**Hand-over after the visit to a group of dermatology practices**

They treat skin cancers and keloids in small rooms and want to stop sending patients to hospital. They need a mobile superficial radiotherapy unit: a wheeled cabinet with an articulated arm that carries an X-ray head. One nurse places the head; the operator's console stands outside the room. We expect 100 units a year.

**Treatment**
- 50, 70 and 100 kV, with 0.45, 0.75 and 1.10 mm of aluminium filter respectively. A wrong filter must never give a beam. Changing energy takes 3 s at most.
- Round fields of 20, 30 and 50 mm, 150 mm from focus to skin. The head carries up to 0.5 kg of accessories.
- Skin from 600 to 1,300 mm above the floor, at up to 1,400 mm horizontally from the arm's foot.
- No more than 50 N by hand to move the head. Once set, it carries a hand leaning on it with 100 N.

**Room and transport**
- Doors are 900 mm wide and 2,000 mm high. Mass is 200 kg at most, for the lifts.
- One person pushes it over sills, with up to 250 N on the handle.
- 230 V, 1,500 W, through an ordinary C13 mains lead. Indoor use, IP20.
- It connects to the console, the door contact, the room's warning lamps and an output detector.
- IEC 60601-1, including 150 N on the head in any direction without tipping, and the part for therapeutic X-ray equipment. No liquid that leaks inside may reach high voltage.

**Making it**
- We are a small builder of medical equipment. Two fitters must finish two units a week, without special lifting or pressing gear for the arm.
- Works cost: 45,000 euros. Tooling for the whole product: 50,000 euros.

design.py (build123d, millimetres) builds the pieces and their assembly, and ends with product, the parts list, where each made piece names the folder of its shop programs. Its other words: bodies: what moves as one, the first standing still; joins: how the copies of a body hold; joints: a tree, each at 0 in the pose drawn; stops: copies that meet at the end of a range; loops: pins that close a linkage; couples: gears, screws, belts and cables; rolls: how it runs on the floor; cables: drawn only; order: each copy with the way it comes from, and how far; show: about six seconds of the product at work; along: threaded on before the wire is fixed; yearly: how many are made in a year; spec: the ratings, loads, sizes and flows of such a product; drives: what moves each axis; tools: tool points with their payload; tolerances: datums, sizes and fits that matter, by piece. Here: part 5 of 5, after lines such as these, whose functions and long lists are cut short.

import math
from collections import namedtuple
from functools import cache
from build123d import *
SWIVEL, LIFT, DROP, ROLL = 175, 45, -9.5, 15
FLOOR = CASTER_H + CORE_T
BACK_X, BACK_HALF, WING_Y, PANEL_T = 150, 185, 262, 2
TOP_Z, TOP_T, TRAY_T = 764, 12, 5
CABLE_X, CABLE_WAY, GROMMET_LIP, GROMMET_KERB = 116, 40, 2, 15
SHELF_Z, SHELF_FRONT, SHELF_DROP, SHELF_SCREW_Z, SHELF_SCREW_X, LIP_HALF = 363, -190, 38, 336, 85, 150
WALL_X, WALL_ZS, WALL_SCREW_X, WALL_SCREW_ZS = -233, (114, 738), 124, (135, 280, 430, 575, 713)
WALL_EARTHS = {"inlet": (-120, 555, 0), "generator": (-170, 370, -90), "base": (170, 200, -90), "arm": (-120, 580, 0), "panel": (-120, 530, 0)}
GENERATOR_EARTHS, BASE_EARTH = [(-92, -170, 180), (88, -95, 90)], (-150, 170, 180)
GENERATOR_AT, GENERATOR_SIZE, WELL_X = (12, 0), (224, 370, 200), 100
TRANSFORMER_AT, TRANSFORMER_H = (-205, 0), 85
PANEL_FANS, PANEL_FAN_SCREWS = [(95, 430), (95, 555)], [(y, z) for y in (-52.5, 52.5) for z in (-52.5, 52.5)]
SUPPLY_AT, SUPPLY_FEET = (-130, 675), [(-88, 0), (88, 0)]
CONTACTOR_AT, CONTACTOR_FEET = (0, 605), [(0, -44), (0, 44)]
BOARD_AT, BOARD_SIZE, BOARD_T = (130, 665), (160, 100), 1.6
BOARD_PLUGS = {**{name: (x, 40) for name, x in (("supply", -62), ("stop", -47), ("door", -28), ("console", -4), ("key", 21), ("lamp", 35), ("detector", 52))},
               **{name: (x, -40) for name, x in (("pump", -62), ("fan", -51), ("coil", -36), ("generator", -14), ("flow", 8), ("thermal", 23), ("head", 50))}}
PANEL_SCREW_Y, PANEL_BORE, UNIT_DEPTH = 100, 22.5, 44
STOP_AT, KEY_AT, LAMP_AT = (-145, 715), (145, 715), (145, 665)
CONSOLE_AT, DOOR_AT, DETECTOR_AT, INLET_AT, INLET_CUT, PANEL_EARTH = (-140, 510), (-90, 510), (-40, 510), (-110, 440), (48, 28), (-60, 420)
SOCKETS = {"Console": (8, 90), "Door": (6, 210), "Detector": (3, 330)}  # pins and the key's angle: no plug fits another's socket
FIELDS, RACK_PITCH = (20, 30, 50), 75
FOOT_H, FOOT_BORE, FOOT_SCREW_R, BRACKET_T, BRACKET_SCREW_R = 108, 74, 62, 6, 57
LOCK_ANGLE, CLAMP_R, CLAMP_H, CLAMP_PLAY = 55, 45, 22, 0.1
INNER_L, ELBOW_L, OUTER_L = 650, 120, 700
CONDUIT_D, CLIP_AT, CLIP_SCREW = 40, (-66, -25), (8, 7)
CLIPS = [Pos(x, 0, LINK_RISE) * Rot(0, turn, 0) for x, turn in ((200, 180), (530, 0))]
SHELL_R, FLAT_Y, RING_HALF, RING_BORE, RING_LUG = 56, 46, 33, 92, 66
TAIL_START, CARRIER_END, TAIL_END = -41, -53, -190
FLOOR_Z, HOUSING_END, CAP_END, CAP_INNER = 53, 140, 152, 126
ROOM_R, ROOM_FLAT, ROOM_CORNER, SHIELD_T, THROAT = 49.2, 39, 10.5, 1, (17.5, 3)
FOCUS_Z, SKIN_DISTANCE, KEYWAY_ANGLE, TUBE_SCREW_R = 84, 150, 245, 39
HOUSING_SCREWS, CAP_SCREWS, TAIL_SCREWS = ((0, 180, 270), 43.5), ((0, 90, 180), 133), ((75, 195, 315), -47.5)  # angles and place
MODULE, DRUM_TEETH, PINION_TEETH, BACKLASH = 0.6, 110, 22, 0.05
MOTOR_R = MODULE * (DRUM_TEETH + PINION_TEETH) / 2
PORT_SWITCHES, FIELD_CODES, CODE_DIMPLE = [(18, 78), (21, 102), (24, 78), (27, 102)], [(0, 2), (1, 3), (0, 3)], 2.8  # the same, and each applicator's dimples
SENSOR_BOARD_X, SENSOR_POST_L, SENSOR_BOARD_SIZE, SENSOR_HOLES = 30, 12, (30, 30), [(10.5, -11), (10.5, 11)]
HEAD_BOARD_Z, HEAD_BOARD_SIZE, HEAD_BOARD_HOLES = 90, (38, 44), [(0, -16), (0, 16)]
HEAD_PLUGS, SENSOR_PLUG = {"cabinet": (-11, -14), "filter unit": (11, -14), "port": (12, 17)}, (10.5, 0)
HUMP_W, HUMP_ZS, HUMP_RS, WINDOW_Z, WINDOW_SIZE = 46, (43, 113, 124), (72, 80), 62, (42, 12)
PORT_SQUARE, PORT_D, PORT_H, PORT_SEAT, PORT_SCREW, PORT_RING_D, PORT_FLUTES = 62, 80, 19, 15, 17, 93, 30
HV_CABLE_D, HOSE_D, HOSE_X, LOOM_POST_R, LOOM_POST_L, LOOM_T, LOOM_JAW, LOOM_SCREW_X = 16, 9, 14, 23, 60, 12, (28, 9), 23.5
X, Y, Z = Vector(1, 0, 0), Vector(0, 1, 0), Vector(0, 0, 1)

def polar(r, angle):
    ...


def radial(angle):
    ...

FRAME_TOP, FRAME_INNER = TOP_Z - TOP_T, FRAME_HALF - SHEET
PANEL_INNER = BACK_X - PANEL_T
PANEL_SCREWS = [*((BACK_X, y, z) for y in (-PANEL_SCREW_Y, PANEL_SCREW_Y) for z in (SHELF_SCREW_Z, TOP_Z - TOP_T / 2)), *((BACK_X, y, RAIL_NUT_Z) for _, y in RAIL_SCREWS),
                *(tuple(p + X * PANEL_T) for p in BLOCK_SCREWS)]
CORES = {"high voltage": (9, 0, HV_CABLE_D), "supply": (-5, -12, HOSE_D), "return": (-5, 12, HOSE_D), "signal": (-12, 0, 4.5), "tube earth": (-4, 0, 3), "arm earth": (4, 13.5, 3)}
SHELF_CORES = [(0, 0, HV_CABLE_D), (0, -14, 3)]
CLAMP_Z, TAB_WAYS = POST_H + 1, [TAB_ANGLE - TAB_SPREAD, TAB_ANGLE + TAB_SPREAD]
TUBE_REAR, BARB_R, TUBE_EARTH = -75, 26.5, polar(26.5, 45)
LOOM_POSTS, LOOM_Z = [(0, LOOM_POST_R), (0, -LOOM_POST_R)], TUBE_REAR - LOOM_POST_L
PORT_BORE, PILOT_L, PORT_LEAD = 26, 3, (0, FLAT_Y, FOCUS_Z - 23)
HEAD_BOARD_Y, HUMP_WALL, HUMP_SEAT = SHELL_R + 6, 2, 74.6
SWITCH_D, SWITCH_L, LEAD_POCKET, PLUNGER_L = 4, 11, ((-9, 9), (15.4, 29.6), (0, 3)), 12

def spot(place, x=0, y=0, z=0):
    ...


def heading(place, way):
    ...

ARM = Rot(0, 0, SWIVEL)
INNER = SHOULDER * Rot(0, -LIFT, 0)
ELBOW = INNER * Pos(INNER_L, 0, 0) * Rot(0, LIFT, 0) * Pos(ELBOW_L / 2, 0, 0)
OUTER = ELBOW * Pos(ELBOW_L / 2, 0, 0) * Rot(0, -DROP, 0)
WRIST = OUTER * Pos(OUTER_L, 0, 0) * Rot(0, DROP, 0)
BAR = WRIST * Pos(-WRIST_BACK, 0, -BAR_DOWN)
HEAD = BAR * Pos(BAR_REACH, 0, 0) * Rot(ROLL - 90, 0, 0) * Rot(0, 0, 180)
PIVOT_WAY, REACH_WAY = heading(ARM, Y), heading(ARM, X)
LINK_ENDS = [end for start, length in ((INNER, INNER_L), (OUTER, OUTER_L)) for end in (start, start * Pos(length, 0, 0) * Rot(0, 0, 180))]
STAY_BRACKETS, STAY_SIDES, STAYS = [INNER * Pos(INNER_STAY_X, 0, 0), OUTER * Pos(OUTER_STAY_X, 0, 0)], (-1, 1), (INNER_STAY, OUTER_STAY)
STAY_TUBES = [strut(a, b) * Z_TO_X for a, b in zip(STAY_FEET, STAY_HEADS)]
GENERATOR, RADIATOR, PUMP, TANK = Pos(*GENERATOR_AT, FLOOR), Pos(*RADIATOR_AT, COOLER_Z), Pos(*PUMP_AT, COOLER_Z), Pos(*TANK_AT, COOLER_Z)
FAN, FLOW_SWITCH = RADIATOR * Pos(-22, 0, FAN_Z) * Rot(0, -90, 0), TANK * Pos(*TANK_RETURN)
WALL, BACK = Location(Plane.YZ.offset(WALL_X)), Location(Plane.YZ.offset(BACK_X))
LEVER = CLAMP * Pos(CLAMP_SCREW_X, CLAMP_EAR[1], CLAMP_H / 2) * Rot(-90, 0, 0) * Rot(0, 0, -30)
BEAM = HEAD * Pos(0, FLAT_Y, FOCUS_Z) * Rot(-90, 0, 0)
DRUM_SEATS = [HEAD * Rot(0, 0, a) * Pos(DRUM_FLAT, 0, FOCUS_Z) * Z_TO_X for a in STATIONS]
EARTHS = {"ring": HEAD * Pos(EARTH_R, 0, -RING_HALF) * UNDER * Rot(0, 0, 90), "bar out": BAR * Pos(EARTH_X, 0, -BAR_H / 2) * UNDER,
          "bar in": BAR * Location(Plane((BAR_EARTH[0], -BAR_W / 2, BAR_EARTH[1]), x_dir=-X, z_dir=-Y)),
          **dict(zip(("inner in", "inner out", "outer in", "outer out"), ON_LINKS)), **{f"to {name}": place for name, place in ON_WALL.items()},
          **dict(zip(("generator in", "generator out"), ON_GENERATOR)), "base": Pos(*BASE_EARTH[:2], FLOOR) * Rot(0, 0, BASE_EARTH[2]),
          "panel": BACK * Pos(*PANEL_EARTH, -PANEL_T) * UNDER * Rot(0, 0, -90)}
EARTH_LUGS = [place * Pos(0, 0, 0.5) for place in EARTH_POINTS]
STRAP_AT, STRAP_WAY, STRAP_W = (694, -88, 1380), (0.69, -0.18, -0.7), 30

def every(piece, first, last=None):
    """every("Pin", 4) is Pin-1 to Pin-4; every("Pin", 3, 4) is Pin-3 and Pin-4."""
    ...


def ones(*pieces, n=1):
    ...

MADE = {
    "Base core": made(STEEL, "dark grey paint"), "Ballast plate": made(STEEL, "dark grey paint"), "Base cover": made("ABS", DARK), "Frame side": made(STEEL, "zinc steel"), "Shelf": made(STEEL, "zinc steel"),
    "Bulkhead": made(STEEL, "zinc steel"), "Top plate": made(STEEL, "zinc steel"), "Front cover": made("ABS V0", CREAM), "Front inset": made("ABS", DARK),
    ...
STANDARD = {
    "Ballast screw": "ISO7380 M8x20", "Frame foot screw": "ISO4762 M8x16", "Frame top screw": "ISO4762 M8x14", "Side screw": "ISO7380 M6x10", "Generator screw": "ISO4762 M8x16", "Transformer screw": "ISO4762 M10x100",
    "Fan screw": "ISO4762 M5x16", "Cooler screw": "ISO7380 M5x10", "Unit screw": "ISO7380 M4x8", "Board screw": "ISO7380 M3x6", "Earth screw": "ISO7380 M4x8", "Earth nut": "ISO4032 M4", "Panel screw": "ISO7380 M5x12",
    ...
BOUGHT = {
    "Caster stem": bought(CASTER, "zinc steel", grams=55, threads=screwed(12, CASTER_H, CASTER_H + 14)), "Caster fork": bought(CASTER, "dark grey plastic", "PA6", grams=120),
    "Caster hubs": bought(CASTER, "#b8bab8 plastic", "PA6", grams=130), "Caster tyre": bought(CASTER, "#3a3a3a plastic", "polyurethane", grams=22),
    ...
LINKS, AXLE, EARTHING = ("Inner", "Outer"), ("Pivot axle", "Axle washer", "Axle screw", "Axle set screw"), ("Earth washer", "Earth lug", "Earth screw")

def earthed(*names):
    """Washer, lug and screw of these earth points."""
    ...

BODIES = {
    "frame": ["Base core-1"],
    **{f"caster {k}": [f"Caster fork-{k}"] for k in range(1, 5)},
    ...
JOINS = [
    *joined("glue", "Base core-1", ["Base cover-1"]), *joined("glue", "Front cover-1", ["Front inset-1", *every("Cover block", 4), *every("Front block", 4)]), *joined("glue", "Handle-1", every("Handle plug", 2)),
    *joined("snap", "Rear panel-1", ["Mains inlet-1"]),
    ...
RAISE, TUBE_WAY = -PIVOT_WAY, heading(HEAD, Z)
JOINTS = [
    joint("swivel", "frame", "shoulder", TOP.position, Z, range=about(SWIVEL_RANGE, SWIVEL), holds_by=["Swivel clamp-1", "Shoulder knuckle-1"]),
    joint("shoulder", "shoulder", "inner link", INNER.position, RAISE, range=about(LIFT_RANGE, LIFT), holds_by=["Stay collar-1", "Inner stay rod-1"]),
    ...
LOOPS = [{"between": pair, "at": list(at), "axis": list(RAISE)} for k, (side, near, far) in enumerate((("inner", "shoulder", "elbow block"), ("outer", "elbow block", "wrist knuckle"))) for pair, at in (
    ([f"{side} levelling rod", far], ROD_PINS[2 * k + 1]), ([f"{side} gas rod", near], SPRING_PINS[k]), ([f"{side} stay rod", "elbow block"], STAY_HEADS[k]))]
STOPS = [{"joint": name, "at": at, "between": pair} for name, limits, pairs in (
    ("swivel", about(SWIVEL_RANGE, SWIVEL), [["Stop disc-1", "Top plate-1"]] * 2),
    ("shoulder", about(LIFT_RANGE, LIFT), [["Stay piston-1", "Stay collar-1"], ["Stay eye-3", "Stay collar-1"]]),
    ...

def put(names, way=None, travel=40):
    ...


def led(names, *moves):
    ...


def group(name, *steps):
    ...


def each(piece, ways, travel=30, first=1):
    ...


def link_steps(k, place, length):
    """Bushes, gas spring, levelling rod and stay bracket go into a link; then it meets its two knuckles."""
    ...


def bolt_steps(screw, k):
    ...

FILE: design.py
def stay_steps(k):
    side, out, way = LINKS[k - 1], PIVOT_WAY * STAY_SIDES[k - 1], heading(STAY_TUBES[k - 1], Z)
    return [group(f"{side} slider", put(f"{side} stay rod-1"), put(f"Stay piston-{k}", -way)),
            group(f"{side} stay", put(f"{side} stay tube-1"), put(f"Stay collar-{k}", way), put(f"@{side} slider", -way, 520), put(f"Stay eye-{k}", -way), put(f"Stay eye-{k + 2}", way), put(f"Stay knob-{k}", out)),
            put([f"Stay spacer-{k}", f"Stay spacer-{k + 2}"], out), put(f"@{side} stay", out, 90), *bolt_steps(f"Stay pivot screw-{k}", k)]


def earth_steps(*names):
    return [put(copy, heading(EARTHS[name], Z)) for name in names for copy in earthed(name)]


BEAM_WAY, BAR_WAY = heading(HEAD, Y), heading(HEAD, X)
outward = lambda screws: [heading(HEAD, radial(a)) for a in screws[0]]
ORDER = [
    put("Base core-1"), put("Ballast plate-1", -Z), put(every("Ballast screw", 4), -Z),
    *(put([*ones("Caster stem", "Caster fork", "Caster hubs", n=k), *every("Caster tyre", 2 * k - 1, 2 * k)], -Z) for k in range(1, 5)),
    put("Base cover-1", Z), group("rail", put("Rear rail-1"), put(every("Rail nut", 4), -X)), put("@rail", Z), put(every("Rail screw", 4), Z),
    put(["Generator-1", "Transformer-1"], Z), put([*every("Generator screw", 4), "Transformer screw-1"], Z, 110), *earth_steps("base", "generator in", "generator out"),
    put(every("Frame side", 2), Z), put(every("Frame foot screw", 6), Z, 25),
    group("cooler", put("Shelf-1"), *each("Side nut", (-Y, Y, -Y, Y)), put(every("Shelf nut", 12), -Z), put(every("Shelf nut", 13, 14), -X),
          put("Drip tray-1", Z), put("Radiator-1", Z), put("Fan-1", -X), put(every("Fan screw", 4), -X), put(["Pump-1", "Tank-1"], Z), put(every("Cooler screw", 12), Z, 15), put("Flow switch-1", Z)),
    led("@cooler", Z * 15, -X * 450), *each("Side screw", (Y, -Y, Y, -Y)), put("HV plug-1", Z, 150), put("Shelf grommet-1", Z),
    group("electrics", put("Bulkhead-1"), *each("Side nut", (-Y, Y) * len(WALL_SCREW_ZS), first=5), put(every("Bulkhead nut", 9), -X),
          put([*ones("Power supply", "Contactor"), *every("Board standoff", 4)], X), put("Control board-1", X),
          put([*every("Unit screw", 4), *every("Board screw", 4)], X), *earth_steps(*(f"to {name}" for name in WALL_EARTHS))),
    put("@electrics", -X, 150), *each("Side screw", (Y, -Y) * len(WALL_SCREW_ZS), first=5),
    group("spindle", put("Spindle-1"), put("Swivel bearing cone-2", -Z, 220), put(every("Stop disc dowel", 2), -Z)),
    group("shoulder", put("Shoulder knuckle-1"), put("@spindle", -Z, 60), put("Spindle dowel-1", PIVOT_WAY, 90)),
    group("swivel", put("Swivel foot-1"), put("Post-1", Z, 120), *each("Swivel bearing cup", (-Z, Z)),
          put("Top plate-1", -Z), put(every("Foot screw", 6), -Z), put("Conduit bracket-1", Z, 110), put(every("Bracket screw", 4), Z), put("Conduit gland-1", Z), put("Gland nut-1", -Z, 15),
          put("Swivel clamp-1", Z, 50), *each("Swivel clamp screw", [radial(LOCK_ANGLE + a) for a in TAB_WAYS]), put("@shoulder", Z, 250),
          put("Swivel bearing cone-1", -Z), put("Swivel shim-1", -Z), put("Stop disc-1", -Z), put(every("Stop disc screw", 2), -Z), put("Lever washer-1", heading(LEVER, Z)), put("Swivel lever-1", heading(LEVER, Z), 50)),
    put("@swivel", Z), put(every("Frame top screw", 6), -Z, 20), led("Deck grommet-1", Z * 25, X * 60),
    put(every("Handle bracket", 2), Z), put(every("Handle screw", 4), Z), put("Handle-1", Y, 560), *each("Handle plug", (-Y, Y)), put(every("Handle set screw", 2), -Z),
    put("Top tray-1", Z, 30), put("Rear tray-1", X, 160), put(every("Tray screw", 8), Z, 20),
    *link_steps(1, INNER, INNER_L), put(every("Conduit clip", 2), -PIVOT_WAY), put(every("Clip screw", 4), -PIVOT_WAY),
    group("wrist", put("Wrist knuckle-1"), put(ones("Wrist spindle", "Wrist stop pin"), -Z, 50), put("Wrist dowel-1", -REACH_WAY, 70)),
    *link_steps(2, OUTER, OUTER_L), *stay_steps(1), *stay_steps(2), *bolt_steps("Hanger screw-1", 3),
    group("bar", put("Wrist bar-1"), *each("Wrist bush", (Z, -Z)), put("Wrist friction washer-1", Z), put("Roll bush-2", REACH_WAY, 90), put("Roll bush-1", REACH_WAY, 50), *earth_steps("bar in", "bar out")),
    put("@bar", -Z, 70), *(put(copy, -Z) for copy in ("Wrist friction washer-2", *ones("Wrist drag plate", "Wrist drag springs", "Wrist washer", "Wrist screw", "Barrel cap"))), put(every("Barrel cap screw", 2), -Z),
    group("ring", put("Head ring-1"), *each("Ring liner", (TUBE_WAY, -TUBE_WAY)), put("Turn stop pin-1", -TUBE_WAY), put("Roll shaft-1", BAR_WAY), put(every("Roll shaft screw", 4), BAR_WAY),
          *earth_steps("ring")),
    put("@ring", REACH_WAY, 90), put(ones("Roll keeper screw", "Roll stop screw"), -Z), group("handwheel", put("Handwheel-1"), put("Handwheel stud-1", -Z)), put("@handwheel", Z),
    *(put(copy, -Z) for copy in ones("Roll shoe", "Roll drag springs", "Roll drag screw")),
    put("Tube carrier-1", -TUBE_WAY, 110), *(put(copy, -BAR_WAY) for copy in ones("Drag shoe", "Turn drag springs", "Turn drag screw")),
    put("X-ray tube-1", -TUBE_WAY, 180), put(every("Tube screw", 4), -TUBE_WAY), put("HV plug-2", -TUBE_WAY, 90), put("HV boot-1", -TUBE_WAY, 90),
    put(every("Loom standoff", 2), -TUBE_WAY), *each("Loom clamp", (BEAM_WAY, -BEAM_WAY)), *each("Loom clamp screw", (BEAM_WAY, -BEAM_WAY)), put(every("Loom post screw", 2), -TUBE_WAY),
    group("port", put("Port-1"), put(every("Port switch", 4), BEAM_WAY), put(every("Port plunger", 2), -BEAM_WAY)),
    group("housing", put("Front housing-1"), put("Shield liner-1", TUBE_WAY, 100), put("Primary collimator-1", BEAM_WAY), put("@port", BEAM_WAY), put(every("Port screw", 4), BEAM_WAY)),
    put("@housing", TUBE_WAY, 90), *each("Housing screw", outward(HOUSING_SCREWS)),
    group("drum", put("Filter drum-1"), put(ones("Drum bearing inner", "Drum bearing outer"), TUBE_WAY), put(ones("Drum bearing inner", "Drum bearing outer", n=2), -TUBE_WAY, 60),
          *(put(copies, heading(seat, Z), 15) for k, (name, seat) in enumerate(zip(("Blocker", "Filter 50 kV", "Filter 70 kV", "Filter 100 kV"), DRUM_SEATS), 1)
            for copies in (f"{name}-1", f"Filter retainer-{k}", every("Retainer screw", 2 * k - 1, 2 * k)))),
    group("motor", put("Motor plate-1"), put(ones("Filter motor", "Motor shaft"), -TUBE_WAY), put(every("Motor screw", 2), TUBE_WAY), put("Pinion-1", TUBE_WAY), put("Pinion screw-1", -BEAM_WAY, 15)),
    group("filter unit", put("End cap-1"), put("Cap shield-1", -TUBE_WAY), put(["Drum axle-1", *every("Motor standoff", 2), *every("Sensor standoff", 2)], -TUBE_WAY), put("Sensor board-1", -TUBE_WAY), put(every("Sensor screw", 2), -TUBE_WAY),
          put("@drum", -TUBE_WAY), put("Drum washer-1", -TUBE_WAY, 60), put("Drum screw-1", -TUBE_WAY, 60), put("@motor", -TUBE_WAY, 70), put(every("Motor plate screw", 2), -TUBE_WAY), put("Cap puller plug-1", TUBE_WAY)),
    put("@filter unit", TUBE_WAY, 100), *each("Cap screw", outward(CAP_SCREWS)), put("Port ring-1", BEAM_WAY), put(every("Port ring screw", 4), BEAM_WAY),
    put(every("Head standoff", 2), -BEAM_WAY), put("Head board-1", -BEAM_WAY), group("hump", put("Board cover-1"), put("Window shield-1", BEAM_WAY)), put("@hump", -BEAM_WAY), put(every("Board cover screw", 2), -BEAM_WAY),
    put("Rear cover-1", -TUBE_WAY, 100), *each("Rear cover screw", outward(TAIL_SCREWS)), put("Conduit cuff-1", -TUBE_WAY),
    *earth_steps("inner in", "inner out", "outer in", "outer out"),
    *(step for k, end in enumerate(LINK_ENDS, 1) for step in (
        put(f"Joint cover left-{k}", heading(end, Y), 50), put(f"Joint cover right-{k}", heading(end, -Y), 50), put(every("Cover screw", 2 * k - 1, 2 * k), heading(end, Z), 15))),
    group("cover", put("Front cover-1"), put("Front inset-1", -X), put([*every("Cover block", 4), *every("Front block", 4)], X)), put("@cover", -X, 480), put(every("Front screw", 4), X),
    group("panel", put("Rear panel-1"), put([*ones("Stop button", "Key switch", "Beam lamp", "Mains inlet", "Applicator rack"), *(f"{name} socket-1" for name in SOCKETS)], X, 60), put(every("Rack screw", 2), X), put([*every("Rack nut", 2), *every("Panel nut", 6)], -X, 50),
          *earth_steps("panel"), put("Earth nut-1", X), put(every("Panel fan", 2), -X), put(every("Panel fan screw", 8), X), put(every("Panel fan nut", 8), -X)),
    put("@panel", X, 80), put(every("Panel screw", len(PANEL_SCREWS)), X),
    *(step for field in FIELDS for step in (group(f"applicator {field}", put(f"Applicator {field}-1"), put(f"Tip ring {field}-1", -Z), put(f"Applicator tip {field}-1", -Z)), put(f"@applicator {field}", Z, 90))),
]


def route(leaves, arrives, **runs):
    """(body, point, direction) along a cable, from the points that each body carries."""
    stops = [(body.replace("_", " "), Vector(at)) for body, points in runs.items() for at in points]
    legs = [(b - a).normalized() for (_, a), (_, b) in zip(stops, stops[1:])]
    ways = [leaves, *(a + b for a, b in zip(legs, legs[1:])), arrives]
    return [(body, at, Vector(way).normalized()) for (body, at), way in zip(stops, ways)]


def cable(d, finish, through):
    return {"d": d, "finish": finish, "through": [[body, list(at), list(way)] for body, at, way in through]}


def in_cabinet(leaves, arrives, *points):
    return route(leaves, arrives, frame=points)


def in_head(leaves, arrives, *points):
    return route(heading(HEAD, leaves), heading(HEAD, arrives), head=[spot(HEAD, *p) for p in points])


def on_arm(*points):
    return [spot(ARM, *p) for p in points]


def from_board(plug, arrives, *points):
    return in_cabinet(X, arrives, spot(WALL * Pos(*BOARD_AT), *BOARD_PLUGS[plug], 10 + BOARD_T), *points)


def behind(unit):
    return spot(BACK, *unit, -UNIT_DEPTH)


CONDUIT = route(Z, TUBE_WAY, frame=[(CABLE_X, 0, FRAME_TOP - 10), (CABLE_X, 0, TOP_Z + FOOT_H - 10), (CABLE_X, 0, TOP_Z + FOOT_H + BRACKET_T + 26), (CABLE_X, 12, 975)],
                inner_link=[*on_arm((-78, -62, 1078)), *(spot(INNER * clip, 0, *CLIP_AT) for clip in CLIPS)],
                elbow_block=on_arm((545, -68, 1500), STRAP_AT, (793, -130, 1246)), outer_link=on_arm((901, -190, 1098), (1033, -250, 989)),
                wrist_knuckle=on_arm((1208, -325, 915), (1380, -400, 881), (1527, -450, 903), (1603, -425, 1030)), ring=[*on_arm((1569, -290, 1179)), spot(HEAD, z=TAIL_END + 12)])
CONDUIT[2], CONDUIT[8] = (*CONDUIT[2][:2], Z), (*CONDUIT[8][:2], heading(ARM, STRAP_WAY).normalized())
CONDUIT[5:7] = [(body, at, heading(INNER, X)) for body, at, _ in CONDUIT[5:7]]


def in_conduit(core):
    """A core's way from under the top plate to the head's tail."""
    (a, b, _), side, found = CORES[core], X, []
    for body, at, way in CONDUIT:
        side = (side - way * side.dot(way)).normalized()
        found.append((body, at + side * a + way.cross(side) * b, way))
    return found

# Rails: 230 V 6.5 A from the fused inlet through the transformer, to the supply and, by the contactor, to the generator; 100 kV 8 mA from there to the tube;
# 24 V 6 A from the supply to the control board; 5 V 0.5 A from the board's converter, which limits it.
# Each 24 V branch has its fuse on the board: pump (1.7 A) and fans (1.8 A) 2.5 A each; first stop channel 1 A; head, console, lamps and logic 0.5 A each.
# The first stop channel brings 24 V through stop button, console stop, door contact, key, flow switch and thermal switch. The second takes a relay's coil to ground
# through the second contacts of door, console stop and stop button. That coil is fed by the lamps' fuse, so there is no beam without the warning lamps' supply.
# Only both together feed the filter motor's bridge and a self-holding relay, which holds the contactor. Once it has dropped, the console's reset key brings it back through the contactor's mirror contact.
# The controller ends an exposure by the enable relay, which is read back. The backup timer is a second processor with its own crystal, programming header and receiver: it hears the set time
# from the console itself, and counts while the enable relay is in or the high voltage is on. It reads both channels and tests them with short dark pulses, so a short across a contact or from another core
# is found at once. Either processor can drop the contactor. The flow switch lies in the return line; by its second contact the backup timer also stops the pump when no water comes back.
# The generator's own HV-on contact lights the beam lamp and, by the door socket, the room's warning lamps. The output detector, an accessory like the console, has the third socket.
# The 8-core signal cable reaches the head board, whose DRV8871 drives the motor (24 V, 0.3 A peak) and whose shift register reads four drum sensors and four port switches (5 V, from its own converter).
# Earth leads, one to a terminal, run from the inlet to the bulkhead; from there to generator, base, rear panel and inner link; from the generator to the tube; and on to outer link, wrist bar and ring.
# At elbow, wrist and roll they lie in free loops, with slack for the whole range.
# Hoses end in the units' self-sealing couplings. The plugs pass gland, clips, cuff and rear cover; the conduit is a two-part one that closes round the finished loom.
BLACK, RED, BLUE, GREY_LEAD, EARTH_LEAD, SLEEVE = "black rubber", "#b03040 rubber", "#3050a0 rubber", "#9a9c9a rubber", "#7fa030 rubber", "#8f98b4 plastic"
SIGNAL_WAY, CLAMPED = polar(35.6, KEYWAY_ANGLE), (LOOM_Z - LOOM_T - 3, LOOM_Z + 3)
TERMINALS = {name: spot(lug, 30, 0, 4) for name, lug in zip(EARTHS, EARTH_LUGS)}


def through_shelf(core):
    x, y, _ = SHELF_CORES[core]
    return [("frame", Vector(WELL_X + x, y, SHELF_Z + z), Z) for z in (-2, 2 * GROMMET_KERB)]


def to_head(core, x, y):
    """Along the conduit's last stretch a core moves to the place that it has in the clamp."""
    return in_conduit(core)[:-1] + [("head", CONDUIT[-1][1] + heading(HEAD, (x, y, 0)), TUBE_WAY)]


def through_clamp(x, *points):
    return [("head", spot(HEAD, x, 0, z), TUBE_WAY) for z in CLAMPED] + [("head", spot(HEAD, *p), TUBE_WAY) for p in points]


# Where the hoses leave the drip tray's outline each runs in a sleeve, sealed to it at the top and open over the tray.
SUPPLY_RISE = in_cabinet(Z, (2, 1, 2), spot(PUMP, -34, 0, 96), (14, -140, 585), (82, -45, 665))
RETURN_RISE = in_cabinet(-Y, (1, 1, 2), spot(RADIATOR, 0, -138, 235), (78, -72, 606), (94, -26, 636), (101, 8, 680))

CABLES = [
    cable(HOSE_D + 3, SLEEVE, SUPPLY_RISE[2:] + in_conduit("supply")[:1]),
    cable(HOSE_D + 3, SLEEVE, RETURN_RISE[1:] + in_conduit("return")[:1]),
    cable(CONDUIT_D, SLEEVE, CONDUIT[1:]),
    cable(CONDUIT_D + 4, BLACK, [(body, at + way * side * STRAP_W / 2, way) for body, at, way in CONDUIT[8:9] for side in (-1, 1)]),  # a hook-and-loop strap round the conduit
    cable(HV_CABLE_D, BLACK, through_shelf(0) + in_cabinet(Z, Z, (WELL_X + 4, 3, 520), (WELL_X + 22, 0, 680)) + to_head("high voltage", 0, 0) + through_clamp(0, (0, 0, TUBE_REAR - 44))),
    cable(HOSE_D, BLUE, SUPPLY_RISE + to_head("supply", HOSE_X - 1, 0) + through_clamp(HOSE_X, (BARB_R, 0, TUBE_REAR - 18))),
    cable(HOSE_D, RED, RETURN_RISE + to_head("return", 1 - HOSE_X, 0) + through_clamp(-HOSE_X, (-BARB_R, 0, TUBE_REAR - 18))),
    cable(HOSE_D, RED, in_cabinet(-Y, -Z, spot(RADIATOR, 0, -138, 205), (22, -80, 575), (-35, -112, 618), (-85, -132, 634), spot(FLOW_SWITCH, z=63))),
    cable(HOSE_D, BLUE, in_cabinet(X, X, spot(TANK, 66, 0, 42), spot(PUMP, -68, 0, 42))),
    cable(4.5, GREY_LEAD, from_board("head", (1, -1, 1), (-100, 160, 650), (80, 50, 675)) + in_conduit("signal")
          + in_head(Z, Z, *((-15, -19, z) for z in CLAMPED), (*SIGNAL_WAY, -90), (*SIGNAL_WAY, CARRIER_END - 6), (*SIGNAL_WAY, FLOOR_Z - 6))
          + in_head(-Y, Z, (-14, -47, WINDOW_Z), (HEAD_PLUGS["cabinet"][0], -HEAD_BOARD_Y - 4.5, HEAD_BOARD_Z - 18))),
    *(cable(1.2, colour, in_head(-Y, Z, (x, -MOTOR_R - 7.4, 60), (4 + x, -58, 63), (HEAD_PLUGS["filter unit"][0] - 2 + x / 2, -HEAD_BOARD_Y - 3.2, HEAD_BOARD_Z - 18))) for colour, x in ((RED, 2), (BLACK, -2))),
    cable(2, GREY_LEAD, in_head(-Z, Z, (SENSOR_BOARD_X + SENSOR_PLUG[0], 0, CAP_INNER - SENSOR_POST_L - BOARD_T), (39, -10, 80), (20, -35, 61), (12, -56, 63), (HEAD_PLUGS["filter unit"][0] + 2, -HEAD_BOARD_Y - 3.2, HEAD_BOARD_Z - 18))),
    cable(2, GREY_LEAD, in_head(-Y, Z, (0, FLAT_Y + 2, PORT_LEAD[2]), (0, ROOM_FLAT - 4, PORT_LEAD[2]), (24, 25, 59), (38, -4, 58), (18, -38, 58), (16, -57, 61), (18, -HEAD_BOARD_Y - 4, 72),
                                (HEAD_PLUGS["port"][0] + 2, -HEAD_BOARD_Y - 5, HEAD_BOARD_Z + HEAD_PLUGS["port"][1] - 3))),
    *(cable(1.2, GREY_LEAD, route(-BEAM_WAY, -BEAM_WAY, head=[spot(BEAM, *polar(*at), PORT_SEAT - SWITCH_L), spot(HEAD, 0, FLAT_Y + 1, PORT_LEAD[2])])) for at in PORT_SWITCHES),
    cable(3, EARTH_LEAD, in_cabinet(Y, (1, 0, 2), TERMINALS["to arm"], (-190, -66, 604), (-115, -40, 650), (20, -4, 648), (112, 28, 690)) + in_conduit("arm earth")[:5]
          + route(heading(INNER, X), -heading(INNER, X), inner_link=[spot(INNER, 150, -52, 20), TERMINALS["inner in"]])),
    cable(3, EARTH_LEAD, route(heading(INNER, X), heading(OUTER, X), inner_link=[TERMINALS["inner out"], spot(INNER, 530, -48, 18)],
                               elbow_block=[spot(ELBOW, -75, -85, 38), spot(ELBOW, 55, -92, 42)], outer_link=[spot(OUTER, 60, -56, 12), TERMINALS["outer in"]])),
    cable(3, EARTH_LEAD, route(heading(OUTER, X), REACH_WAY, outer_link=[TERMINALS["outer out"], spot(OUTER, OUTER_L - 65, -50, -4)], wrist_knuckle=[spot(WRIST, -20, -100, -30), spot(WRIST, -40, -100, -90)],
                               wrist_bar=[spot(BAR, 10, -52, 18), TERMINALS["bar in"]])),
    cable(6, GREY_LEAD, route(heading(EARTHS["ring"], X), -heading(EARTHS["bar out"], X), ring=[TERMINALS["ring"], *on_arm((1547, 10, 1193), (1485, 47, 1170))],
                              wrist_bar=[*on_arm((1420, 37, 1193), (1380, 9, 1234)), TERMINALS["bar out"]])),
    cable(7, BLACK, in_cabinet(-X, -Z, (BACK_X - 40, -100, 440), (0, -72, 440), (-160, -60, 428), (-214, -55, 375), (-160, -50, FLOOR + TRANSFORMER_H - 3))),
    cable(3, EARTH_LEAD, in_cabinet(-X, -Y, (BACK_X - 40, -118, 448), (20, -85, 465), (-130, -45, 525), (-200, -58, 553), TERMINALS["to inlet"])),
    cable(3, EARTH_LEAD, in_cabinet(Y, (0, 1, 1), TERMINALS["generator out"], (WELL_X, -32, 325)) + through_shelf(1) + in_cabinet(Z, Z, (WELL_X + 2, -12, 520), (WELL_X + 9, -4, 680))
          + to_head("tube earth", 9, 12) + in_head(Z, Z, *((15, 19, z) for z in CLAMPED), (*TUBE_EARTH, TUBE_REAR - 10))),
    cable(3, EARTH_LEAD, in_cabinet(Y, -Z, TERMINALS["to panel"], (-200, -66, 522), (-120, -58, 490), (20, -62, 480), (110, -62, 482), TERMINALS["panel"])),
    cable(3, EARTH_LEAD, in_cabinet(-Z, X, TERMINALS["to generator"], (-200, WALL_EARTHS["generator"][0], 312), TERMINALS["generator in"])),
    cable(3, EARTH_LEAD, in_cabinet(-Z, X, TERMINALS["to base"], (-218, BASE_EARTH[1], 122), TERMINALS["base"])),
    cable(7, BLACK, in_cabinet(Z, Z, (-215, 67, FLOOR + TRANSFORMER_H - 3), (-212, 40, 400), (-205, 12, CONTACTOR_AT[1] - 37))),
    cable(7, BLACK, in_cabinet(-Z, X, (-205, -12, CONTACTOR_AT[1] - 37), (-205, -95, 380), (-180, -125, 295), spot(GENERATOR, -128, -130, 170))),
    cable(6, BLACK, in_cabinet(Z, Z, (-218, -66, FLOOR + TRANSFORMER_H - 3), (-220, -130, 420), (-221, -160, SUPPLY_AT[1] - 60))),
    cable(5, RED, from_board("supply", Z, (-150, 30, 690), (-150, -70, 600), (-195, -98, 582), (-219, -100, SUPPLY_AT[1] - 60))),
    cable(6, GREY_LEAD, from_board("generator", X, (-175, 116, 585), (-208, 125, 400), (-185, 130, 295), spot(GENERATOR, -128, 130, 170))),
    cable(5, GREY_LEAD, from_board("pump", -Z, (-130, 30, 606), (-30, -88, 580), (40, -178, 520), spot(PUMP, 40, 0, 72))),
    cable(4, GREY_LEAD, from_board("fan", -Z, (-50, 98, 628), spot(FAN, 98, 0, 30))),
    *(cable(4, GREY_LEAD, from_board("fan", -Y, (-60, 150, 640), (60, 172, 640), (100, 174, z + 45), (PANEL_INNER - 20, y + 59, z))) for y, z in PANEL_FANS),
    cable(4, GREY_LEAD, from_board("flow", -Y, (-165, 136, 590), (-125, 40, 566), (-112, -60, 561), spot(FLOW_SWITCH, 0, 19, 26))),
    cable(4, GREY_LEAD, from_board("thermal", -Z, (-60, 95, 655), (25, 28, 660), spot(RADIATOR, 0, -80, 260))),
    cable(4, GREY_LEAD, from_board("coil", -X, (-200, 90, 642), (-160, 42, 644), (WALL_X + 52, 12, CONTACTOR_AT[1] + 30))),
    *(cable(4, GREY_LEAD, from_board(plug, X, via, behind(unit))) for plug, via, unit in (("stop", (-60, -25, 712), STOP_AT), ("key", (-60, 155, 712), KEY_AT), ("lamp", (-60, 168, 690), LAMP_AT))),
    *(cable(d, GREY_LEAD, from_board(plug, X, (-90, y, 690), (10, unit[0] + 25, 635), (55, unit[0] - 12, 535), behind(unit))) for plug, d, y, unit in (("door", 4, 45, DOOR_AT), ("console", 6, 70, CONSOLE_AT))),
    cable(4, GREY_LEAD, from_board("detector", X, (-90, 130, 712), (10, -40, 690), (78, -62, 590), (84, -48, 525), behind(DETECTOR_AT))),
]

product = {
    "name": "Superficial radiotherapy unit",
    "yearly": 100,
    "pieces": {**{name: {"folder": name.lower().replace(" ", "_"), **piece} for name, piece in MADE.items()}, **{name: {"bought": size} for name, size in STANDARD.items()}, **BOUGHT},
    "bodies": BODIES,
    "joins": JOINS,
    "joints": JOINTS,
    "loops": LOOPS,
    "stops": STOPS,
    "couples": [{"follows": "filter motor", "drive": "filter drum", "ratio": -DRUM_TEETH / PINION_TEETH, "between": ["Pinion-1", "Filter drum-1"]}],
    "drives": [{"joint": "filter drum", "by": ["Filter motor-1", "Motor shaft-1"], "rated": 0.4, "peak": 0.8, "speed": 90}],
    "tools": [{"on": "Port-1", "at": list(spot(BEAM, z=PORT_SEAT)), "payload_kg": 0.5}],
    "rolls": {"along": [1, 0, 0], "wheels": [[f"wheel {k}", *every("Caster tyre", 2 * k - 1, 2 * k)] for k in range(1, 5)]},
    "cables": CABLES,
    "tolerances": {"together": [["Spindle", "Stop disc"]]},  # their dowel holes are reamed through both, and the two stay a pair
    "order": ORDER,
    "show": [{"move": {"shoulder": 15, "elbow": 10, "head roll": -ROLL, "head turn": 180}, "seconds": 1.5},
             {"move": {"swivel": 30, "shoulder": -8, "elbow": -18, "wrist swivel": -30}, "seconds": 2},
             {"light": True, "seconds": 1},
             {"move": {"filter drum": 90}, "seconds": 1}, {"move": {"filter drum": 0, "swivel": 10, "shoulder": 10, "elbow": 0}, "seconds": 1.2}],
    "spec": {"grams": 188000,
             "size": [None, 762, None], "volts": 230, "watts": 1500, "ip": 20,
             "loads": [{"on": "Handle-1", "newtons": 250, "way": [-1, 0, 0]}, {"on": "Front housing-1", "newtons": 100, "way": [0, 0, -1]}]},  # pushed over a sill; a hand on the head
}
